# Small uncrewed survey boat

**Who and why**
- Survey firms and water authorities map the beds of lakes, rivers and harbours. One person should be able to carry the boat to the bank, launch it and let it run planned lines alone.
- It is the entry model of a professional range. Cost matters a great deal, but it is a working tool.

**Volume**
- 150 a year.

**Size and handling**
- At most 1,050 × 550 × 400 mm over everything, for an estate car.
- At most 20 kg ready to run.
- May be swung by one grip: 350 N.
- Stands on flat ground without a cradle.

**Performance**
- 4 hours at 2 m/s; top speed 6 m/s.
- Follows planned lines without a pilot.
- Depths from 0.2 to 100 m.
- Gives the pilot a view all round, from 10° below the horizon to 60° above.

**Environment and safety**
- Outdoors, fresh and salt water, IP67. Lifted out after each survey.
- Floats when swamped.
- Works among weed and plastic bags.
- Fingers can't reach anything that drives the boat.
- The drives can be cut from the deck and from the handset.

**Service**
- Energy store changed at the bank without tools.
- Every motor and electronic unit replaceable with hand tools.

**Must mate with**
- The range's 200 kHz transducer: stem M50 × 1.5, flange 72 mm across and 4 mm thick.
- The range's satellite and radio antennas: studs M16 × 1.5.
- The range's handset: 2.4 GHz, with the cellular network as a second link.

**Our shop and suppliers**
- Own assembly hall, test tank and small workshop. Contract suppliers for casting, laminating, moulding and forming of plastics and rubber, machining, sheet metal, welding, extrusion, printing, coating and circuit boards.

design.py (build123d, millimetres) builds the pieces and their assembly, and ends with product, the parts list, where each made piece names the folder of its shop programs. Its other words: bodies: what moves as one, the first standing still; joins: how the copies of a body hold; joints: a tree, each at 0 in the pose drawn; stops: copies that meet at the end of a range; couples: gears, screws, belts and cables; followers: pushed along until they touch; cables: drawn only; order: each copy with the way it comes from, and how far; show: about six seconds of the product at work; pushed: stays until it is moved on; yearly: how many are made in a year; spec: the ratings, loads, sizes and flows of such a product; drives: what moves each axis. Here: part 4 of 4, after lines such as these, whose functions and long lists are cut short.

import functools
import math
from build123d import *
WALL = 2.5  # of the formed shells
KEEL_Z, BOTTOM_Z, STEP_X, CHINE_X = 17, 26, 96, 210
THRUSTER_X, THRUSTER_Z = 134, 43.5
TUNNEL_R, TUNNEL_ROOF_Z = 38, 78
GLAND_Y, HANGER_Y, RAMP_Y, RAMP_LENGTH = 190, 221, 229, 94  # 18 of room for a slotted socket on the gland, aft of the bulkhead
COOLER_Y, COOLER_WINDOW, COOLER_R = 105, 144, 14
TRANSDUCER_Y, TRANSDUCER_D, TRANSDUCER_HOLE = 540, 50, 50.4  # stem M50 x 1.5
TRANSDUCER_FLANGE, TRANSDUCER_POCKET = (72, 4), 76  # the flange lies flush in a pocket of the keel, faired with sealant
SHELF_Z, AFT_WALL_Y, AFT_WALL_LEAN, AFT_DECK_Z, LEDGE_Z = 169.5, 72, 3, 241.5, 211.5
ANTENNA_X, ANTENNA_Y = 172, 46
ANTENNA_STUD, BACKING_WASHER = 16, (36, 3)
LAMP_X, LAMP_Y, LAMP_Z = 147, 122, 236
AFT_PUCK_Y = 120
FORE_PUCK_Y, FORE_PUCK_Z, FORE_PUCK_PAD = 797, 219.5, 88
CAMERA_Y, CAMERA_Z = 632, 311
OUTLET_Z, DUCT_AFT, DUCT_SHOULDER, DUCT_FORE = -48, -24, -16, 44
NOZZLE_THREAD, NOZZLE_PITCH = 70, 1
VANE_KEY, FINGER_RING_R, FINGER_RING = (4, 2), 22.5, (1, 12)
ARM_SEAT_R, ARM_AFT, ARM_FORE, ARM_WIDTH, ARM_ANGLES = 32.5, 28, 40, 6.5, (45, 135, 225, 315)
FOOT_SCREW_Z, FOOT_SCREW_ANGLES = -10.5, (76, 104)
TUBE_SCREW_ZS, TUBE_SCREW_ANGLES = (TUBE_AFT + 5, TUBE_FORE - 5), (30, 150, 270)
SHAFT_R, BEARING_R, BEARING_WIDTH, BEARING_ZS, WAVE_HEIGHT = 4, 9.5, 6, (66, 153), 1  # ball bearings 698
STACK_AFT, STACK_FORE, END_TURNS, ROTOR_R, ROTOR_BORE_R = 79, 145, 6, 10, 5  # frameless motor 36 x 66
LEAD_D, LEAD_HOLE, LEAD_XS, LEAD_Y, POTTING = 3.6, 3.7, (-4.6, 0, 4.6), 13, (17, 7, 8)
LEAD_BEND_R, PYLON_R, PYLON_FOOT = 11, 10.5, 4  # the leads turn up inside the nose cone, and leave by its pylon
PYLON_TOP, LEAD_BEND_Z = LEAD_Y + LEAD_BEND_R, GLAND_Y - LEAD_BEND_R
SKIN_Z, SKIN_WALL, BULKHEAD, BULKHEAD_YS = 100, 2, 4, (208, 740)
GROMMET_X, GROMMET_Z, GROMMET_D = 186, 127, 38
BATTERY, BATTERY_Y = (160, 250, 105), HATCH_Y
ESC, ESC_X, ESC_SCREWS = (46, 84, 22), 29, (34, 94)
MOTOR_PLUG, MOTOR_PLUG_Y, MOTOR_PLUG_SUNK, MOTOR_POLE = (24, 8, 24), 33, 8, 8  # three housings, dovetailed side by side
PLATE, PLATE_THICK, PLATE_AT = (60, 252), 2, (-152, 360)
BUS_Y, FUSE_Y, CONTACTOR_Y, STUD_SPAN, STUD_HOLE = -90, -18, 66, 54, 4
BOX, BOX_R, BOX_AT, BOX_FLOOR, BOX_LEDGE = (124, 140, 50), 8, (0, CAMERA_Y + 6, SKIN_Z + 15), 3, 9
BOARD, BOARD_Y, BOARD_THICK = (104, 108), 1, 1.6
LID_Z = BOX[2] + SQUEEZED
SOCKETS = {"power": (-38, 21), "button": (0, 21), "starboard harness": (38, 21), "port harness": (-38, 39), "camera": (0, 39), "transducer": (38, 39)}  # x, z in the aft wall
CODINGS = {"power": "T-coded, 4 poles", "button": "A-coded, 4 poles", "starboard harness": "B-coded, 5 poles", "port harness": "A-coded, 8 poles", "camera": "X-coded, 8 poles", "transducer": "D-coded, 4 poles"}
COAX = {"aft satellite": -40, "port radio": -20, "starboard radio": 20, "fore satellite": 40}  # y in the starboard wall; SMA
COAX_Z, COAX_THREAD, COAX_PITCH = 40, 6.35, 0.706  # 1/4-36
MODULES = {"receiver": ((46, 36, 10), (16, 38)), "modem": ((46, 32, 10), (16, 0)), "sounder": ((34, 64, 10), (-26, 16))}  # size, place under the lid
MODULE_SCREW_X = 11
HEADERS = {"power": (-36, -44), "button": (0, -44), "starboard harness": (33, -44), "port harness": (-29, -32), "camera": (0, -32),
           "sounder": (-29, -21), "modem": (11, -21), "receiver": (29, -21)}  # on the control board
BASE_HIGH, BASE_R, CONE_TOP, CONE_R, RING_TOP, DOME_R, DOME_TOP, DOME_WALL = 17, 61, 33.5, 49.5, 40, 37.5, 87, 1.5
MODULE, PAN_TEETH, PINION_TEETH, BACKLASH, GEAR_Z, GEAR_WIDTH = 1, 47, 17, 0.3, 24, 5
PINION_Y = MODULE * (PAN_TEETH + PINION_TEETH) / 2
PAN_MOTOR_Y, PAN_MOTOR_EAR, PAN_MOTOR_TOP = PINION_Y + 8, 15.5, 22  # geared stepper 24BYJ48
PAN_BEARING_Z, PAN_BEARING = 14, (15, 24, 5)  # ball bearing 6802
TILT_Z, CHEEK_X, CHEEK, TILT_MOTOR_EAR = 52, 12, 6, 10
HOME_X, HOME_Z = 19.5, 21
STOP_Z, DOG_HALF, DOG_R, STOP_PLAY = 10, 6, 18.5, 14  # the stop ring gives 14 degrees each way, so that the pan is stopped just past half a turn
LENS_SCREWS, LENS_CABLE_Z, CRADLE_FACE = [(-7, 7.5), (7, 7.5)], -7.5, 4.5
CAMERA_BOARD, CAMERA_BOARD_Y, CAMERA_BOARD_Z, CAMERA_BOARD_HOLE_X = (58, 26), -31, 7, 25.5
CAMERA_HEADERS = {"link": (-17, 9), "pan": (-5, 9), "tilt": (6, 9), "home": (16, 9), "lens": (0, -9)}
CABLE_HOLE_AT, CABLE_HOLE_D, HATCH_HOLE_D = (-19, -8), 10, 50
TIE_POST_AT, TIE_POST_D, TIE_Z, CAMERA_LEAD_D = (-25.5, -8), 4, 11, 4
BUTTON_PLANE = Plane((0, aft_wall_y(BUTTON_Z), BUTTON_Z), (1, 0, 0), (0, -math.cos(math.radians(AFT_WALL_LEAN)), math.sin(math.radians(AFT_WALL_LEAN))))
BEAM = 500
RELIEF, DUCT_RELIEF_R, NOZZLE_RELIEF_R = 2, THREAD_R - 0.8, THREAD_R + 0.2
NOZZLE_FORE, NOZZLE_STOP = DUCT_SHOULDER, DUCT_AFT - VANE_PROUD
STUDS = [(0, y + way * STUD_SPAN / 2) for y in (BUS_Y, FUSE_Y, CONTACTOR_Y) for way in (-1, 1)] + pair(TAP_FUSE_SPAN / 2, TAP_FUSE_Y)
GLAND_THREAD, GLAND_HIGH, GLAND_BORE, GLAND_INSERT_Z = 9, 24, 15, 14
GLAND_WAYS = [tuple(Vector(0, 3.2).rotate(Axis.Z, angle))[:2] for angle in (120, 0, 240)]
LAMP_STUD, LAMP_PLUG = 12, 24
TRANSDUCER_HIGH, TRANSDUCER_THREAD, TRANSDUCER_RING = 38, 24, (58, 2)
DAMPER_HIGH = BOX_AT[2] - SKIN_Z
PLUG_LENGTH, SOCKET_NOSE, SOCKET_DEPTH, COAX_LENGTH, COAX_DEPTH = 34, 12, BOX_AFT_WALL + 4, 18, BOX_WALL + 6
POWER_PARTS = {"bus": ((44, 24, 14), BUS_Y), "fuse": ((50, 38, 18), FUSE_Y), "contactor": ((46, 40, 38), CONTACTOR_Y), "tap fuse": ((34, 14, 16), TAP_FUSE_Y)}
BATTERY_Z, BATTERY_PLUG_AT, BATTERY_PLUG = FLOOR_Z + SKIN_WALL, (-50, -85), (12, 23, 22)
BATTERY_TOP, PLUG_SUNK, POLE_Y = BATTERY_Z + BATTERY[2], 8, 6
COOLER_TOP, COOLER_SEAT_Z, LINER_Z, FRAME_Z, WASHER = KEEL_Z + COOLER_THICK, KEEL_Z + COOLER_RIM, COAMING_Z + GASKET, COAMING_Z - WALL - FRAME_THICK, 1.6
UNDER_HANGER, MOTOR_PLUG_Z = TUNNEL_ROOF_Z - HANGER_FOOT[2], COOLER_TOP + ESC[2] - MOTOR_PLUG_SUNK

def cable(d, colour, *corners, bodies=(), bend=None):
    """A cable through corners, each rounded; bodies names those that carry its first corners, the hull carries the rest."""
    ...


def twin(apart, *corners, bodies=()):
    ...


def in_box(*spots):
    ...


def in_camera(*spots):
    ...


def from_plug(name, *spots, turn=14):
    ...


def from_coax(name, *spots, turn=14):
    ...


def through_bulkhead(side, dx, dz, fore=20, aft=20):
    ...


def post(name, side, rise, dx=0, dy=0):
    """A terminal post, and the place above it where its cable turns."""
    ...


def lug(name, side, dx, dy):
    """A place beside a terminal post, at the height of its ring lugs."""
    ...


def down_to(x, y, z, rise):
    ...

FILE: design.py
def wiring():
    esc_top, pole_z, board_top = COOLER_TOP + ESC[2], BATTERY_TOP - PLUG_SUNK, BOX_LEDGE + BOARD_THICK
    plug_x, plug_y = BATTERY_PLUG_AT[0], BATTERY_Y + BATTERY_PLUG_AT[1]
    module_z, lead_z, lane_z = LID_Z - MODULES["modem"][0][2], THRUSTER_Z + LEAD_Y, SKIN_Z + 5
    cables = [
        cable(7, "red", *down_to(plug_x, plug_y + POLE_Y, pole_z, 56)[::-1], *post("fuse", 1, 48)[::-1]),
        cable(7, "black", *down_to(plug_x, plug_y - POLE_Y, pole_z, 50)[::-1], *post("bus", 1, 46)[::-1]),
        cable(7, "red", *post("fuse", -1, 33), lug("contactor", 1, 0, -34), lug("contactor", 1, 0, -7.5)),
        cable(5, "red", lug("contactor", -1, 0, 7.5), *post("tap fuse", -1, 20)[::-1]),
    ]
    for side, dx, colour, source, lane, y in ((-1, 6, "red", "contactor", 7, 84), (1, -1, "red", "contactor", 7, 70), (-1, 8, "black", "bus", 1, 98), (1, 1, "black", "bus", 1, 77)):
        gate = through_bulkhead(-1, dx, lane, fore=14)
        if source == "contactor":
            run = [lug(source, -1, -6.6, 3.5 * side), lug(source, -1, -30 - 3 * side, 3.5 * side), lug(source, -1, -30 - 3 * side, -50), (-GROMMET_X + dx, 300, GROMMET_Z + lane)]
        else:
            run = [*post(source, -1, 36, dy=3.5 * side), gate[0]]
        cables.append(cable(5, colour, *run, (gate[1][0], y + 20, gate[1][2]), *down_to(side * ESC_X + (8 if colour == "red" else -8), y, esc_top, gate[1][2] - esc_top)))
    for side in (-1, 1):
        for k, (x, (dx, dy), colour) in enumerate(zip(LEAD_XS, GLAND_WAYS, ("blue", "yellow", "black"))):
            lead_x, pylon_z, gland_z, plug_z = side * (THRUSTER_X + x), THRUSTER_Z + PYLON_TOP, TUNNEL_ROOF_Z + WALL, MOTOR_PLUG_Z + MOTOR_PLUG[2]
            way, arch = (side * (THRUSTER_X + dx), GLAND_Y + dy), gland_z + GLAND_HIGH + 15 + 5 * k
            cables.append(cable(LEAD_D, colour, (lead_x, STACK_FORE + END_TURNS, lead_z), *down_to(lead_x, GLAND_Y, pylon_z + 5, -LEAD_BEND_R - 5), (*way, gland_z + GLAND_INSERT_Z - 3), (*way, arch),
                                *down_to(side * (ESC_X + (1 - k) * MOTOR_POLE), COOLER_Y + MOTOR_PLUG_Y, plug_z, arch - plug_z), bend=LEAD_BEND_R))
    # from the control box along the port side
    lamp_z = LAMP_Z - LAMP_STUD - LAMP_PLUG
    cables += [
        cable(3, "red", *from_plug("power", (-108, 500, 131), (-108, PLATE_AT[1] + FUSE_Y + 32, 124), (-108, PLATE_AT[1] + FUSE_Y + 12, 116), (PLATE_AT[0] + POWER_PARTS["fuse"][0][0] / 2, PLATE_AT[1] + FUSE_Y + 12, 116))),
        cable(3, "black", *from_plug("power", (-104, 496, 135), (-104, 400, 126), (-104, PLATE_AT[1] + BUS_Y, 110), (PLATE_AT[0] + POWER_PARTS["bus"][0][0] / 2, PLATE_AT[1] + BUS_Y, 110))),
        cable(2, "orange", *from_plug("power", (-70, 498, 140), (-100, 480, 150), *post("tap fuse", 1, 26)[::-1], turn=10)),
        cable(4, "grey", *from_plug("port harness", (-112, 490, 142), (-112, PLATE_AT[1] + CONTACTOR_Y, 132), (PLATE_AT[0] + POWER_PARTS["contactor"][0][0] / 2, PLATE_AT[1] + CONTACTOR_Y, 132), turn=26)),
        cable(4, "grey", *from_plug("port harness", (-200, 500, lane_z), (-200, 290, lane_z), *through_bulkhead(-1, 4, -7), (-150, 150, 112), *down_to(-ESC_X, COOLER_Y + 14, esc_top, 60), turn=21)),
        cable(4, "grey", *from_plug("button", (-90, 512, 118), (-206, 506, lane_z + 8), (-206, 470, lane_z), (-206, 290, lane_z), *through_bulkhead(-1, -3, -8), (-150, 160, 180), (-20, 175, 205),
                                    *(BUTTON_PLANE.from_local_coords((0, 0, -z)) for z in (75, 30)), turn=22)),
        cable(4, "grey", *from_plug("port harness", (-212, 500, lane_z + 16), (-212, 464, lane_z), (-212, 290, lane_z), *through_bulkhead(-1, -9, -2), *down_to(-LAMP_X, LAMP_Y, lamp_z, -37), turn=16)),
    ]
    # and along the starboard side
    cables += [
        cable(4, "grey", *from_plug("starboard harness", (90, 505, 136), (170, 500, lane_z), (170, 290, lane_z), *through_bulkhead(1, -6, -6), (150, 150, 112), *down_to(ESC_X, COOLER_Y + 14, esc_top, 60), turn=24)),
        cable(4, "grey", *from_plug("starboard harness", (176, 506, lane_z + 8), (176, 470, lane_z), (176, 290, lane_z), *through_bulkhead(1, -6, 4), *down_to(LAMP_X, LAMP_Y, lamp_z, -37), turn=16)),
        cable(3, "black", *from_coax("aft satellite", (188, 520, lane_z), (188, 290, lane_z), *through_bulkhead(1, 0, 8), (0, AFT_PUCK_Y + 10, 180), (0, AFT_PUCK_Y, 200), (0, AFT_PUCK_Y, AFT_DECK_Z - 14))),
        cable(3, "black", *from_coax("port radio", (194, 524, lane_z), (194, 290, lane_z), *through_bulkhead(1, 2, -6), (GROMMET_X, 40, 121), (-ANTENNA_X, ANTENNA_Y, 121), (-ANTENNA_X, ANTENNA_Y, SHELF_Z - ANTENNA_STUD), turn=20)),
        cable(3, "black", *from_coax("starboard radio", (200, 528, lane_z), (200, 290, lane_z), *through_bulkhead(1, 8, 2), (ANTENNA_X, ANTENNA_Y, 129), (ANTENNA_X, ANTENNA_Y, SHELF_Z - ANTENNA_STUD), turn=26)),
        cable(3, "black", *from_coax("fore satellite", (90, 715, 170), (0, FORE_PUCK_Y, 180), (0, FORE_PUCK_Y, FORE_PUCK_Z - 14))),
        cable(5, "black", *from_plug("transducer", (84, 496, 154), (84, 536, 112), *down_to(0, TRANSDUCER_Y, KEEL_Z + TRANSDUCER_HIGH, 55), turn=30)),
    ]
    # inside the control box
    inside = SOCKET_DEPTH - BOX[1] / 2
    for name, (x, z) in SOCKETS.items():
        if name in HEADERS:
            cables.append(cable(2.5, "grey", *in_box((x, inside, z), (*HEADERS[name], z), (*HEADERS[name], board_top))))
    sounder, modem, receiver = (MODULES[name][1] for name in ("sounder", "modem", "receiver"))
    up_to = lambda x, y, low: down_to(x, y, module_z, low - module_z)  # the modules' sockets face down
    (x, z), link_x = SOCKETS["transducer"], SOCKETS["camera"][0] + 3
    cables += [
        cable(2.5, "black", *in_box((x, inside, z), (x, -48, z), (-6, -40, 47), (sounder[0] + 10, -26, 29), *up_to(sounder[0] + 10, sounder[1] - 16, 29))),
        cable(2.5, "blue", *in_box((link_x, inside, z), (link_x, -50, z), (link_x, -30, 29), *up_to(link_x, modem[1] + 8, 29))),
        *(cable(2, "grey", *in_box((*HEADERS[name], board_top), (*HEADERS[name], 27.5), *up_to(HEADERS[name][0], y + 10, 27.5))) for name, (_, (_, y)) in MODULES.items()),
    ]
    for name, (x, y), low in (("aft satellite", (receiver[0] + 2, receiver[1] - 10), 29.5), ("port radio", (modem[0] + 2, modem[1] - 8), 31), ("starboard radio", (modem[0] + 2, modem[1] + 8), 31),
                              ("fore satellite", (receiver[0] + 2, receiver[1] + 10), 31)):
        start = Vector(BOX[0] / 2 - COAX_DEPTH, COAX[name], COAX_Z)
        cables.append(cable(1.2, "brown", *in_box(start, *down_to(start.X - 6, start.Y, low, COAX_Z - low), *up_to(x, y, low))))
    # the camera: the leads of tilt motor and module twist in the hollow spindle, loop under the base and come up beside the link; the Ethernet pairs run on beside the link to its plug
    top, (hole_x, hole_y), tied = CAMERA_BOARD_Z + BOARD_THICK, CABLE_HOLE_AT, (TIE_POST_AT[0] + CAMERA_LEAD_D, TIE_POST_AT[1])
    plug = lambda name, z: down_to(CAMERA_HEADERS[name][0], CAMERA_BOARD_Y + CAMERA_HEADERS[name][1], top, z - top)
    from_lens = lambda dz, aft: [(0, y, TILT_Z + LENS_CABLE_Z + dz - drop) for y, drop in ((CRADLE_FACE, 0), (-CRADLE_FACE - 1, 0), (-aft, 1))]  # through the cradle, and on between its middle fins
    loop = lambda y, dx, dy, z: [(0, y, 33), (0, y, -9), (hole_x + dx, hole_y + dy, -9), (hole_x + dx, hole_y + dy, z)]
    cables += [
        cable(CAMERA_LEAD_D, "black", *from_plug("camera", (0, 515, 200), (40, 600, 190), *in_camera((hole_x + 4, hole_y, -60), (*tied, 2), (*tied, TIE_Z + 3)), turn=16)),
        *twin((1.2, 0, 0), *in_camera((*tied, TIE_Z + 3), (*tied, 19), *plug("link", 19))),
        *twin((1.2, 0, 1.2), *in_camera((8.5, PAN_MOTOR_Y - 8.5, 12), (20, 22, 14), (38, 4, 16), (28, -14, 18), *plug("pan", 18))),
        *twin((1.2, 0, 0), *in_camera((HOME_X, -2.5, HOME_Z + 0.7), *plug("home", HOME_Z + 0.7))),
        *twin((1.2, 0, 0), *in_camera((26, -7.5, TILT_Z), (26, -15, TILT_Z - 3), (18, -15, 36), (6, -11, 33), *loop(1.2, 2.5, 1.6, 21.5), (-13, -17, 21.5), *plug("tilt", 21.5)), bodies=["pan"] * 4),
        *twin((1.2, 0, 0), *in_camera(*from_lens(0.6, 13), (0, -13, 34), *loop(-0.4, 2.5, -1.6, 19), *plug("lens", 19)), bodies=["tilt", "tilt", "pan", "pan"]),
        *twin((1.2, 0, 0), *in_camera(*from_lens(-0.6, 14.2), (0, -14.2, 32.8), (0, -1.8, 31.8), (0, -1.8, -30), (hole_x + 8, hole_y, -62)),
              (44, 600, 190), (4, 515, 200), *from_plug("camera", turn=12)[::-1], bodies=["tilt", "tilt", "pan", "pan"]),
    ]
    return cables


# ======== Product ========
def some(name, *numbers):
    return [f"{name}-{k}" for k in numbers]


def every(name, count):
    return some(name, *range(1, count + 1))


def of(side, name, each=1):
    """The copies of a piece in one thruster: side 0 is port."""
    return some(name, *range(side * each + 1, (side + 1) * each + 1))


def made(name, material, finish, **more):
    return {name: {"folder": name.lower().replace(" ", "_"), "material": material, "finish": finish, **more}}


def bought(name, what, finish=None, material=None, grams=None, *threads, **more):
    given = {"bought": what, "finish": finish, "material": material, "grams": grams, "threads": list(threads) or None, **more}
    return {name: {key: value for key, value in given.items() if value is not None}}


def thread(male, d, pitch, z0, z1, x=0, y=0):
    return {"male": male, "d": d, "pitch": pitch, "from": [x, y, z0], "to": [x, y, z1]}


def put(copies, way=(0, 0, 1), travel=40, **more):
    return {"put": [copies] if isinstance(copies, str) else copies, "from": [round(v, 4) for v in way], "travel": travel, **more}


def group(name, first, *steps):
    return {"group": name, "steps": [{"put": [first]}, *steps]}


def outward(angle):
    return (-math.cos(math.radians(angle)), 0, math.sin(math.radians(angle)))


YELLOW, BLACK, WHITE, STAINLESS, ANODISED = "#e6b010 plastic", "black plastic", "white plastic", "stainless steel", "#343438 anodised aluminium"
ALLOY, SHEET_ALLOY, EPDM = "aluminium 6061-T6", "aluminium 5052-H32", "rubber EPDM"
AFT, FORE, ABOVE, BELOW = (0, -1, 0), (0, 1, 0), (0, 0, 1), (0, 0, -1)
SIDES = ("Port", "Starboard")
STATOR = "frameless brushless motor 36 x 66, 29.6 V 850 W, 1.0 N m at 6500 rpm, sensorless"
PAN_MOTOR, TILT_MOTOR = "geared bipolar stepper motor 24BYJ48 12 V, 1:64, 0.03 N m", "geared bipolar stepper motor 15BY 12 V, 1:100, 0.02 N m, with home switch"
BUTTON = "latching push button 22 mm, IP67, 36 V 3 A, with blue ring lamp 12 V"
LAMP = "navigation lamp, LED 12 V 1 W, IP67, with M8 socket in its stud, "

PIECES = [
    *(made(name, "ASA", YELLOW) for name in ("Hull", "Deck", "Main hatch", "Fore hatch")),
    made("Cooler frame", "ASA", BLACK),
    *(made(name, "ABS", "light grey plastic") for name in ("Inner skin", "Aft bulkhead", "Fore bulkhead")),
    *(made(name, "foam", "black foam") for name in ("Main hatch gasket", "Fore hatch gasket", "Box gasket", "Camera gasket")),
    made("Bow foam", "foam", "#8fb8d8 foam"),
    *(made(name, EPDM, "black rubber") for name in ("Stern strip", "Duct collar")),
    *(made(name, ALLOY, "aluminium") for name in ("Backing block", "Cooling plate", "Control box", "Pan spindle")),
    *(made(name, SHEET_ALLOY, "aluminium") for name in ("Hatch liner", "Fore liner", "Main frame", "Fore frame", "Antenna seat", "Backing washer", "Handle plate", "Equipment plate", "Box lid")),
    *(made(name, ALLOY, ANODISED) for name in ("Motor base", "Motor tube", "Motor head", "Port impeller", "Starboard impeller")),
    made("Transom tab", ALLOY, "black paint"),
    made("Tilt cradle", ALLOY, "black anodised aluminium"),
    made("Duct", ALLOY, ANODISED, threads=[thread(True, NOZZLE_THREAD, NOZZLE_PITCH, DUCT_AFT + VANE_KEY[1] + 0.1, DUCT_SHOULDER - RELIEF - 0.5)]),
    made("Nozzle", ALLOY, ANODISED, threads=[thread(False, NOZZLE_THREAD, NOZZLE_PITCH, NOZZLE_FORE, NOZZLE_STOP + RELIEF)]),
    *(made(name, "stainless steel 316", STAINLESS) for name in ("Deck nut", "Motor shaft", "Weed grille")),
    *(made(name, "PA12", BLACK) for name in ("Port guard", "Starboard guard", "Tab pad", "Nose cone", "Pan yoke", "Stop ring", "Pan pinion")),
    *(made(f"{side} guide vanes", "PA12", "#38383a plastic") for side in SIDES),
    made("Carry handle", "PA12", "#e6b010 paint"),
    *(made(name, "PA12", "white paint") for name in ("Camera base", "Camera ring")),
    made("Camera cone", "PA12", "#15151c paint"),
    made("Dome window", "PC", "#0c0c10 plastic"),  # smoked
    *(made(name, "FR4", "green plastic") for name in ("Control board", "Camera board")),
    bought("Rub rail", "EPDM edge trim with 13 mm bead, for 5 mm edges, by the metre", "black rubber", EPDM, 330),
    bought("Vent", "membrane vent M12 x 1.5, IP67, with O-ring", BLACK, "PA6", 2, thread(True, 12, 1.5, 0, -10)),
    bought("Knob", "star knob 24 with stainless stud M6 x 16", BLACK, "PA6-GF30", 10, thread(True, 6, 1, 0, -16)),
    bought("Knob washer", "washer ISO 7093 M6, A4", STAINLESS, "stainless steel 316", 2.8),
    *(bought(name, "washer ISO 7093 M4, A4", STAINLESS, "stainless steel 316", 0.8) for name in ("Hanger washer", "Guard washer")),
    bought("Thrust washer", "support washer DIN 988 SS 6 x 12 x 1.2, stainless", STAINLESS, "stainless steel 316", 0.8),
    bought("Radio antenna", "stub antenna, 2.4 GHz and cellular, IP67, stud M16 x 1.5", "#3c3835 paint", "ASA", 55, thread(True, 16, 1.5, 0, -ANTENNA_STUD)),
    bought("Satellite antenna", "GNSS antenna 63 x 23, multi-band, IP67, stud M16 x 1.5", WHITE, "ASA", 75, thread(True, 16, 1.5, 0, -17)),
    bought("Antenna nut", "ISO4035 M16x1.5", STAINLESS),
    bought("Thin nut", "ISO4035 M12x1.5", STAINLESS),
    *(piece for side, colour in zip(SIDES, ("red", "green")) for piece in (
        bought(f"{side} lamp", LAMP + colour, BLACK, "PC", 12, thread(True, 12, 1.5, 0, -LAMP_STUD), thread(False, 8, 1, -LAMP_STUD, 7 - LAMP_STUD)),
        bought(f"{side} lamp lens", LAMP + colour, {"red": "#d2203a plastic", "green": "#1fae2c plastic"}[colour], "PC", 3))),
    bought("Lamp plug", "moulded plug M8 x 1, keyed, 3 poles, IP67", BLACK, "PA6", 4, thread(True, 8, 1, 0, 6)),
    bought("Power button", BUTTON, STAINLESS, "stainless steel 316", 28, thread(True, 22, 1, 0, -18)),
    bought("Power button ring", BUTTON, "#2a6fd6 plastic", "PC", 0.1),
    bought("Power button nut", "panel nut M22 x 1", STAINLESS, "stainless steel 316", 4, thread(False, 22, 1, 0, 3)),
    bought("Motor stator", STATOR, "copper", "electrical steel M270-35A", 300),
    bought("Motor rotor", STATOR, "steel", "steel", 115),
    *(bought(f"Shaft bearing {ring}", "ball bearing 698-2RS, 8 x 19 x 6, stainless", STAINLESS, "stainless steel 420", grams) for ring, grams in (("inner", 2.5), ("outer", 4.7))),
    *(bought(f"Pan bearing {ring}", "ball bearing 6802-2RS, 15 x 24 x 5, stainless", STAINLESS, "stainless steel 420", grams) for ring, grams in (("inner", 2.8), ("outer", 4.6))),
    bought("Wave washer", "wave spring washer 14.5 x 18.7 for bearings of 19, free height 1.8, 25 N", STAINLESS, "stainless spring steel 301", 0.2, flexible=True),
    bought("Lip seal", "rotary shaft seal 8 x 16 x 5, NBR, stainless spring", "black rubber", "rubber NBR", 1.2),
    bought("Motor O-ring", "ORING 33.5x1.5", "black rubber", "rubber NBR"),
    bought("Deck O-ring", "ORING 20x2", "black rubber", EPDM),
    bought("Transducer O-ring", "ORING 58x2", "black rubber", EPDM),
    bought("Camera O-ring", "ORING 112x2.5", "black rubber", EPDM),  # 50 Shore A
    bought("Cooler O-ring", "O-ring 142 x 3, EPDM, 50 Shore A", "black rubber", EPDM, 3.7),
    bought("Lead potting", "polyurethane potting resin for underwater cable joints", BLACK, "resin", 3),
    bought("Buoyancy foam", "two-part polyurethane foam resin, closed-cell, 35 kg/m3", "#e8dcb0 foam", "foam resin", 380),
    bought("Drive pin", "ISO2338 2x14", STAINLESS),
    bought("Tilt pin", "ISO2338 3x12", STAINLESS),
    *(bought(name, "ISO7089 M6", STAINLESS) for name in ("Impeller washer", "Handle washer", "Handle backing washer")),
    *(bought(name, "ISO7040 M6", STAINLESS) for name in ("Impeller nut", "Handle nut")),
    bought("Locknut", "ISO10511 M4", STAINLESS),
    bought("Spindle nut", "ISO4035 M12x1", STAINLESS),
    bought("Plate stud", "STUD M4x12", STAINLESS),
    bought("Home magnet", "MAGNET 3x1.5"),
    *(bought(name, "INSERT M3x6") for name in ("Guard insert", "Cooler insert", "Cone insert")),
    # Screws that go into metal and the spindle nut get thread lock; tab, hanger, guard, handle and cooler screws get sealant instead, which ASA bears.
    # The thrusters' countersinks, the impellers' bores, the nozzles' threads and the knobs' studs get an insulating anti-seize paste.
    *(bought(name, size, STAINLESS, "stainless steel 316") for size, names in {
        "ISO10642 M3x8": ("Saddle screw", "Tube screw"), "ISO10642 M3x10": ("Arm screw",), "ISO4762 M2x12": ("Lens screw",), "ISO4762 M3x10": ("Nose screw",), "ISO4762 M3x25": ("Cone screw",),
        "ISO4762 M3x16": ("Cradle screw",), "ISO4762 M6x30": ("Handle screw",), "ISO7380 M3x6": ("Board screw",), "ISO7380 M3x8": ("Controller screw", "Grille screw", "Lid screw", "Cooler screw"),
        "ISO7380 M4x8": ("Damper screw",), "ISO7380 M4x16": ("Tab screw", "Hanger screw", "Guard screw"), "ISO7380 M4x12": ("Strap screw",), "ISO4026 M2.5x4": ("Tilt set screw",),
        "TAPPING 2.2x6.5": ("Camera board screw", "Tilt motor screw"), "TAPPING 2.9x9.5": ("Pan motor screw",)}.items() for name in names),
    bought("Module screw", "sealing screw M3 x 8, button head with captive O-ring, A4", STAINLESS, "stainless steel 316", 0.6, thread(True, 3, 0.5, 0, -8)),
    bought("Cable gland", "cable gland M20 x 1.5, IP68, with O-ring and split insert for three leads of 3.6", BLACK, "PA6", 10, thread(True, 20, 1.5, 0, -GLAND_THREAD)),
    bought("Gland nut", "locknut M20 x 1.5", BLACK, "PA6", 2, thread(False, 20, 1.5, 0, 6)),
    bought("Thruster plug", "power plug of three 45 A housings, keyed, with detent", BLACK, "PC", 7),
    bought("Bulkhead grommet", "rubber grommet 38 x 4", "black rubber", EPDM, 5),
    bought("Cradle grommet", "silicone cable sleeve 3 x 4.5 x 10", "black rubber", "silicone", 0.1),
    bought("Cable clamp", "self-adhesive flat cable clamp 40 x 12, with latch", "grey plastic", "PA6", 2.5),
    bought("Cable tie", "cable tie 2.5 mm", BLACK, "PA6", 0.1),
    bought("Transducer", "through-hull echo sounder transducer 200 kHz, 0.2 to 100 m, potted, with flange and stem M50 x 1.5", BLACK, "resin", 180, thread(True, TRANSDUCER_D, 1.5, TRANSDUCER_FLANGE[1], TRANSDUCER_THREAD)),
    bought("Transducer nut", "locknut M50 x 1.5", BLACK, "PA6", 10, thread(False, TRANSDUCER_D, 1.5, 0, 8)),
    bought("Motor controller", "brushless motor controller, reversible, potted, 8S 36 V 60 A, with motor socket", "#24324a paint", ALLOY, 140),
    bought("Bus bar", "insulated bus bar 100 A, two posts M6", BLACK, "PA6-GF30", 35),
    bought("Fuse holder", "fuse holder 58 V with pull-out maxi blade fuse 80 A and blade fuse 5 A", BLACK, "PA6-GF30", 50),
    bought("Precharge fuse", "fuse holder 58 V with cover, screw terminals for 6 mm2 and pull-out blade fuse 2 A", BLACK, "PA6-GF30", 14),
    bought("Contactor", "sealed DC contactor 48 V 100 A, coil 12 V 3 W", "dark grey plastic", "PBT-GF30", 130),
    bought("Battery", "lithium-ion battery pack 8S 29.6 V 30 Ah 888 Wh, cased, with handle, protection board, thermistor and XT90 socket", "#2b2f36 plastic", "ABS V0", 5200),
    bought("Battery plug", "anti-spark plug XT90, 90 A", "yellow plastic", "PA6", 8),
    bought("Battery strap", "webbing strap 25 mm with side-release buckle", "black fabric", "fabric", 22),
    bought("Strap anchor", "webbing anchor plate for 25 mm, stainless", STAINLESS, "stainless steel 316", 10),
    bought("Damper", "rubber mount 15 x 15, M4 stud and socket", "black rubber", "rubber NR", 7, thread(True, 4, 0.7, 0, -10), thread(False, 4, 0.7, DAMPER_HIGH, DAMPER_HIGH - 6)),
    *(bought(name, what, "steel", ALLOY, grams, *(thread(False, 3, 0.5, 0, 6, x) for x in (-MODULE_SCREW_X, MODULE_SCREW_X))) for name, what, grams in (
        ("Satellite receiver", "RTK GNSS receiver module with two antenna inputs, 5 V 1.5 W", 25), ("Modem", "2.4 GHz and cellular IP modem module with Ethernet and serial ports and two antenna sockets, 12 V 4 W", 25),
        ("Sounder", "echo sounder transceiver module 200 kHz, 12 V 2 W", 35))),
    *(piece for name, coding in CODINGS.items() for piece in (
        bought(f"{name.capitalize()} socket", f"panel socket M12 x 1, {coding}, IP67, with O-ring", BLACK, "PA6", 6, thread(True, 12, 1, 0, -SOCKET_DEPTH), thread(True, 12, 1, 3, SOCKET_NOSE)),
        bought(f"{name.capitalize()} plug", f"moulded plug M12 x 1, {coding}, IP67", BLACK, "PA6", 8, thread(False, 12, 1, 5, SOCKET_NOSE)))),
    bought("Coaxial socket", "SMA bulkhead socket, IP67, with O-ring and its plug", STAINLESS, "stainless steel 303", 5, thread(True, COAX_THREAD, COAX_PITCH, 0, -COAX_DEPTH)),
    bought("Pan motor", PAN_MOTOR, "steel", "steel", 26), bought("Pan motor shaft", PAN_MOTOR, "brass", "brass C360", 2),
    bought("Tilt motor", TILT_MOTOR, "steel", "steel", 11), bought("Tilt motor shaft", TILT_MOTOR, "steel", "steel", 1),
    bought("Pan home switch", "Hall home switch 3.3 V", BLACK, "PBT-GF30", 0.2),
    bought("Camera module", "HD IP camera module 19 mm with lens, H.264 encoder and Ethernet, 12 V 1.5 W", BLACK, ALLOY, 10, *({"male": False, "d": 2, "pitch": 0.4, "from": [x, 0, z], "to": [x, 5, z]} for x, z in LENS_SCREWS)),
]


def thruster_joins(side):
    one = lambda name: of(side, name)[0]
    inner, outer = of(side, "Shaft bearing inner", 2), of(side, "Shaft bearing outer", 2)
    return [[one("Motor stator"), one("Motor tube"), "glue"], [one("Motor rotor"), one("Motor shaft"), "glue"], [one("Drive pin"), one("Motor shaft"), "press"],
            *([ring, one("Motor shaft"), "press"] for ring in inner), [outer[1], one("Motor head"), "glue"], [one("Lead potting"), one("Motor head"), "glue"],
            [one("Thruster plug"), one("Motor controller"), "press"], *([seal, one("Motor base"), "press"] for seal in of(side, "Lip seal", 2)), [one("Tab pad"), one("Transom tab"), "glue"], [one("Duct collar"), one("Duct"), "glue"],
            *([insert, f"{SIDES[side]} guard-1", "press"] for insert in of(side, "Guard insert", 4))]


def thruster_steps(side):
    one, name = lambda name: of(side, name)[0], SIDES[side].lower()
    inner, outer, rings, seals = (of(side, part, 2) for part in ("Shaft bearing inner", "Shaft bearing outer", "Motor O-ring", "Lip seal"))
    radially = lambda screws, angles: [put(screw, outward(a), 15) for screw, a in zip(screws, angles)]
    tube_screws = of(side, "Tube screw", 6)
    return [
        group(f"{name} rotor", one("Motor shaft"), put(one("Motor rotor"), FORE, 90), put([inner[0], outer[0]], AFT, 90), put([inner[1], outer[1]], FORE, 15)),
        group(f"{name} stator", one("Motor tube"), put(one("Motor stator"), FORE, 100)),
        group(f"{name} head", one("Motor head"), put(rings[1], AFT, 10)),
        group(f"{name} thruster", one("Motor base"), put(seals[1], AFT, 20), put(seals[0], AFT, 20), put(rings[0], FORE, 15), put(one("Wave washer"), FORE, 20),
              put(f"@{name} rotor", FORE, 100), put(f"@{name} stator", FORE, 110), put(f"@{name} head", FORE, 25), *radially(tube_screws, TUBE_SCREW_ANGLES * 2),
              put(one("Nose cone"), FORE, 10), put(of(side, "Nose screw", 2), FORE, 40), {"put": [one("Lead potting")], "in_place": "poured"},
              put(one("Thrust washer"), AFT, 40), put(one("Drive pin"), (1, 0, 0), 20), put(f"{SIDES[side]} impeller-1", AFT, 40),
              put(one("Impeller washer"), AFT, 15), put(one("Impeller nut"), AFT, 15), put(one("Duct"), AFT, 70), *radially(of(side, "Arm screw", 2), ARM_ANGLES),
              put(one("Duct collar"), ABOVE, 60), put(f"{SIDES[side]} guide vanes-1", AFT, 30), put(one("Nozzle"), AFT, 35), put(one("Transom tab"), ABOVE, 15), *radially(of(side, "Saddle screw", 2), FOOT_SCREW_ANGLES), put(one("Tab pad"), FORE, 5)),
        put(f"@{name} thruster", BELOW, 110), put(of(side, "Tab screw", 2), AFT, 25), put(of(side, "Hanger washer", 2), BELOW, 80), put(of(side, "Hanger screw", 2), BELOW, 95),
        {"put": [one("Thruster plug")], "path": [[0, 0, 100], [0, 160, 0], [0, 0, 150]]},
        group(f"{name} guard", f"{SIDES[side]} guard-1", put(of(side, "Guard insert", 4), BELOW, 10), put(one("Weed grille"), BELOW, 10), put(of(side, "Grille screw", 4), BELOW, 12)),
        put(f"@{name} guard", BELOW, 40), *(put(screw, (way, 0, -1), 30) for screw, way in zip(of(side, "Cradle screw", 2), (1, -1))),
        put(of(side, "Guard washer", 2), BELOW, 25), put(of(side, "Guard screw", 2), BELOW, 40)]


BUTTON_WAY = tuple(BUTTON_PLANE.z_dir)
ORDER = [
    {"put": ["Hull-1"]},
    {"put": some("Backing block", 1, 2), "path": [[0, 20, 0], [0, 0, 90]]}, put(some("Backing block", 3, 4, 5, 6), ABOVE, 140),
    group("transducer", "Transducer-1", put("Transducer O-ring-1", ABOVE, 40)), put("@transducer", BELOW, 45), put("Transducer nut-1", ABOVE, 150),
    group("cooler frame", "Cooler frame-1", put(every("Cooler insert", 8), BELOW, 12)), put("@cooler frame", ABOVE, 150), put(every("Cable gland", 2), ABOVE, 100), put(every("Gland nut", 2), BELOW, 70),
    group("aft bulkhead", "Aft bulkhead-1", put(every("Bulkhead grommet", 2), FORE, 10)), put("@aft bulkhead", ABOVE, 150),
    group("fore bulkhead", "Fore bulkhead-1", put("Bow foam-1", FORE, 10)), put("@fore bulkhead", ABOVE, 140),
    group("equipment", "Equipment plate-1", put(every("Plate stud", len(STUDS)), BELOW, 15), put(["Bus bar-1", "Fuse holder-1", "Contactor-1", "Precharge fuse-1"], ABOVE, 15), put(every("Locknut", len(STUDS)), ABOVE, 45)),
    group("inner skin", "Inner skin-1", put(some("Backing block", *range(7, 13)), BELOW, 90), put(every("Damper", 4), ABOVE, 15), put(every("Strap anchor", 2), ABOVE, 15), put(every("Strap screw", 2), ABOVE, 25),
          put(every("Cable clamp", 4), ABOVE, 10), put("@equipment", ABOVE, 10)),
    put("@inner skin", ABOVE, 150), {"put": ["Buoyancy foam-1"], "in_place": "poured"},
    group("lid", "Box lid-1", put(["Satellite receiver-1", "Modem-1", "Sounder-1"], BELOW, 10), put(every("Module screw", 6), ABOVE, 15)),
    group("control box", "Control box-1", put("Control board-1", ABOVE, 50), put(every("Board screw", 4), ABOVE, 50),
          put([f"{name.capitalize()} socket-1" for name in SOCKETS], AFT, 15), put(every("Coaxial socket", len(COAX)), (1, 0, 0), 15), put("Box gasket-1", ABOVE, 10), put("@lid", ABOVE, 20), put(every("Lid screw", 6), ABOVE, 15)),
    group("main frame", "Main frame-1", put(some("Deck nut", 1, 2, 3, 4), BELOW, 20)), group("fore frame", "Fore frame-1", put(some("Deck nut", 5, 6, 7, 8), BELOW, 20)),
    group("deck", "Deck-1", put("@main frame", BELOW, 110), put("@fore frame", BELOW, 110), put(every("Carry handle", 2), ABOVE, 60), put(every("Handle washer", 4), ABOVE, 60), put(every("Handle screw", 4), ABOVE, 60),
          put(every("Handle plate", 4), BELOW, 80), put(every("Handle backing washer", 4), BELOW, 60), put(every("Handle nut", 4), BELOW, 60), put(every("Antenna seat", 2), ABOVE, 10),
          put(every("Backing washer", 2), BELOW, 40), put(every("Deck O-ring", 6), ABOVE, 80), put(every("Radio antenna", 2), ABOVE, 30), put(every("Satellite antenna", 2), ABOVE, 25), put(every("Antenna nut", 4), BELOW, 110),
          put(["Port lamp-1", "Port lamp lens-1"], ABOVE, 30), put(["Starboard lamp-1", "Starboard lamp lens-1"], ABOVE, 30), put(every("Thin nut", 2), BELOW, 100), put(every("Lamp plug", 2), BELOW, 100),
          put(["Power button-1", "Power button ring-1"], BUTTON_WAY, 110), {"put": ["Power button nut-1"], "path": [[-30 * v for v in BUTTON_WAY], [0, 0, -90]]}),
    put("@deck", ABOVE, 40), put("Rub rail-1", FORE, 920), put("Stern strip-1", AFT, 20),
    # All that follows goes in, and comes out again, with the deck on.
    group("cooler", "Cooling plate-1", put("Cooler O-ring-1", ABOVE, 15), put(every("Motor controller", 2), ABOVE, 15), put(every("Controller screw", 8), ABOVE, 30)),
    put("@cooler", BELOW, 60), put(every("Cooler screw", 8), BELOW, 30),
    *thruster_steps(0), *thruster_steps(1),
    put("@control box", ABOVE, 170), put(every("Damper screw", 4), ABOVE, 170), {"put": [f"{name.capitalize()} plug-1" for name in SOCKETS], "path": [[0, -85, 0], [0, 0, 150]]},
    put("Battery-1", ABOVE, 250), {"put": ["Battery strap-1"], "in_place": "tied"}, put("Battery plug-1", ABOVE, 150),
    group("main hatch liner", "Hatch liner-1", put("Vent-1", ABOVE, 15), put("Thin nut-3", BELOW, 15), put("Main hatch gasket-1", BELOW, 10)),
    group("main hatch", "Main hatch-1", put("@main hatch liner", BELOW, 25)), put("@main hatch", ABOVE, 30),
    group("cradle", "Tilt cradle-1", put("Cradle grommet-1", FORE, 30), put("Camera module-1", FORE, 25), put(every("Lens screw", 2), AFT, 30)),
    group("yoke", "Pan yoke-1", put(["Pan bearing inner-1", "Pan bearing outer-1"], BELOW, 10), put("Home magnet-1", BELOW, 15)),
    group("dome", "Camera cone-1", put(every("Cone insert", 4), BELOW, 10), put("Dome window-1", ABOVE, 10), put("Camera ring-1", ABOVE, 60)),
    group("camera", "Camera base-1", put(["Camera board-1", "Pan home switch-1", "Camera O-ring-1", "Stop ring-1"], ABOVE, 25), put(every("Camera board screw", 2), ABOVE, 25),
          {"put": ["Cable tie-1"], "in_place": "tied"},
          put(["Pan motor-1", "Pan motor shaft-1"], ABOVE, 25), put(every("Pan motor screw", 2), ABOVE, 15), put("Pan pinion-1", ABOVE, 10), put("@yoke", ABOVE, 25), put("Pan spindle-1", ABOVE, 70),
          put("Spindle nut-1", BELOW, 10), put("@cradle", ABOVE, 35), put(["Tilt motor-1", "Tilt motor shaft-1"], (1, 0, 0), 20), put(every("Tilt motor screw", 2), (1, 0, 0), 25), put("Tilt pin-1", (-1, 0, 0), 15),
          put("Tilt set screw-1", AFT, 70)),
    group("fore hatch", "Fore hatch-1", put("Fore liner-1", BELOW, 15), put("Fore hatch gasket-1", BELOW, 15), put("Camera gasket-1", ABOVE, 10), put("@camera", ABOVE, 10),
          put("@dome", ABOVE, 60), put(every("Cone screw", 4), BELOW, 90)),
    put("@fore hatch", ABOVE, 30), put(every("Knob washer", 8), ABOVE, 40), put(every("Knob", 8), ABOVE, 50),
]
# The deck's flange and the cooler frame are cemented to the hull, and the handle plates to the deck, with methacrylate; the other metal fittings are bonded with elastic polyurethane;
# rotors and fore bearings with retaining compound; stators and the camera's small parts with epoxy.
# Each bulkhead is bonded both to the hull and to the inner skin; one of the two is listed
# Glands, transducer, vent, button and handles are held by their nuts or screws and only bedded in sealant; gaskets and cable clamps are self-adhesive; the foam sticks as it sets
GLUED = {
    "Hull-1": ["Deck-1", "Rub rail-1", "Stern strip-1", "Cooler frame-1", "Transducer-1", "Inner skin-1", "Aft bulkhead-1", *every("Backing block", 6), *every("Cable gland", 2)],
    "Deck-1": ["Main frame-1", "Fore frame-1", *every("Carry handle", 2), *every("Handle plate", 4), *every("Antenna seat", 2), *every("Backing washer", 2), "Power button-1"],
    "Inner skin-1": ["Fore bulkhead-1", "Equipment plate-1", *some("Backing block", *range(7, 13)), *every("Cable clamp", 4), "Buoyancy foam-1"], "Fore bulkhead-1": ["Bow foam-1"],
    "Hatch liner-1": ["Main hatch-1", "Main hatch gasket-1", "Vent-1"], "Fore liner-1": ["Fore hatch-1", "Fore hatch gasket-1"], "Camera cone-1": ["Dome window-1", "Camera ring-1"], "Camera base-1": ["Pan home switch-1"],
    "Pan yoke-1": ["Pan bearing outer-1", "Home magnet-1"], "Pan pinion-1": ["Pan motor shaft-1"], "Tilt cradle-1": ["Tilt pin-1"]}
# The studs are clinched, the inserts are melted in, and the plugs of battery and thrusters are only plugged in
PRESSED = {"Equipment plate-1": every("Plate stud", len(STUDS)), "Cooler frame-1": every("Cooler insert", 8), "Camera cone-1": every("Cone insert", 4), "Battery-1": ["Battery plug-1"], "Tilt cradle-1": ["Cradle grommet-1"],
           "Main frame-1": some("Deck nut", 1, 2, 3, 4), "Fore frame-1": some("Deck nut", 5, 6, 7, 8)}
CAMERA_AT = [0, CAMERA_Y, CAMERA_Z + TILT_Z]

product = {
    "name": "Uncrewed survey boat",
    "yearly": 150,
    "pieces": {name: piece for entry in PIECES for name, piece in entry.items()},
    "bodies": {
        "hull": ["Hull-1"],
        **{f"{name.lower()} rotor": [f"{name} impeller-1", *of(side, "Shaft bearing inner", 2), *(of(side, part)[0] for part in ("Motor shaft", "Motor rotor", "Thrust washer", "Drive pin", "Impeller washer", "Impeller nut"))]
           for side, name in enumerate(SIDES)},
        "pan": ["Pan yoke-1", "Pan bearing outer-1", "Home magnet-1", "Tilt motor-1", *every("Tilt motor screw", 2)],
        "stop ring": ["Stop ring-1"],
        "pinion": ["Pan pinion-1", "Pan motor shaft-1"],
        "tilt": ["Tilt cradle-1", "Tilt motor shaft-1", "Tilt pin-1", "Tilt set screw-1", "Cradle grommet-1", "Camera module-1", *every("Lens screw", 2)]},
    "joins": [*([copy, host, how] for how, table in (("glue", GLUED), ("press", PRESSED)) for host, copies in table.items() for copy in copies),
              *thruster_joins(0), *thruster_joins(1), ["Battery-1", "Inner skin-1", "rests"], ["Cable tie-1", "Camera base-1", "tie"],  # the strap holds the battery down
              *(["Battery strap-1", anchor, "tie"] for anchor in every("Strap anchor", 2))],

    "joints": [
        {"name": "port impeller", "type": "hinge", "on": "hull", "moves": "port rotor", "at": [-THRUSTER_X, BEARING_ZS[0], THRUSTER_Z], "axis": FORE},
        {"name": "starboard impeller", "type": "hinge", "on": "hull", "moves": "starboard rotor", "at": [THRUSTER_X, BEARING_ZS[0], THRUSTER_Z], "axis": AFT},
        {"name": "camera pan", "type": "hinge", "on": "hull", "moves": "pan", "at": [0, CAMERA_Y, CAMERA_Z + PAN_BEARING_Z], "axis": ABOVE, "range": [-180, 180]},
        {"name": "pan stop", "type": "hinge", "on": "hull", "moves": "stop ring", "at": [0, CAMERA_Y, CAMERA_Z + STOP_Z], "axis": ABOVE, "range": [-STOP_PLAY, STOP_PLAY]},
        {"name": "pan pinion", "type": "hinge", "on": "hull", "moves": "pinion", "at": [0, CAMERA_Y + PINION_Y, CAMERA_Z + PAN_MOTOR_TOP], "axis": ABOVE},
        {"name": "camera tilt", "type": "hinge", "on": "pan", "moves": "tilt", "at": CAMERA_AT, "axis": [1, 0, 0], "range": [-15, 75]}],
    "couples": [{"follows": "pan pinion", "drive": "camera pan", "ratio": -PAN_TEETH / PINION_TEETH, "between": ["Pan pinion-1", "Pan yoke-1"]}],
    "followers": [{"joint": "pan stop", "between": ["Stop ring-1", "Pan yoke-1"], "pushed": True}],
    "stops": [{"joint": "pan stop", "at": way * STOP_PLAY, "between": ["Stop ring-1", "Camera base-1"]} for way in (-1, 1)],
    "drives": [
        *({"joint": f"{name.lower()} impeller", "by": [*of(side, "Motor stator"), *of(side, "Motor rotor")], "rated": 1.0, "peak": 1.3, "speed": 39000} for side, name in enumerate(SIDES)),
        {"joint": "camera pan", "by": ["Pan motor-1", "Pan motor shaft-1"], "rated": 0.06, "peak": 0.075, "speed": 30},
        {"joint": "camera tilt", "by": ["Tilt motor-1", "Tilt motor shaft-1"], "rated": 0.015, "peak": 0.02, "speed": 40}],
    "cables": wiring(),
    "order": ORDER,
    "show": [{"move": {"port impeller": 1080, "starboard impeller": 1080, "camera pan": 120, "camera tilt": 20}, "seconds": 2, "steady": True},
             {"move": {"port impeller": 2160, "starboard impeller": 360, "camera pan": -120, "camera tilt": 60}, "seconds": 2.5, "steady": True},
             {"light": True, "seconds": 0.5},
             {"move": {"port impeller": 2880, "starboard impeller": 1080, "camera pan": 0, "camera tilt": 0}, "seconds": 1.5, "steady": True}],
    "spec": {"size": [BEAM, None, CAMERA_Z + DOME_TOP], "grams": 16000, "volts": 29.6, "watts": 190, "run_hours": 4, "ip": 67, "use": "outdoor, wet", "rpm": 6500,
             # the boat swung by one handle; an impeller's thrust at a standstill; the motor's peak against a fouled impeller
             "loads": [{"on": "Carry handle-1", "newtons": 350, "way": ABOVE}, {"on": "Port impeller-1", "newtons": 90, "way": FORE}, {"joint": "port impeller", "newton_metres": 1.3}]},
}
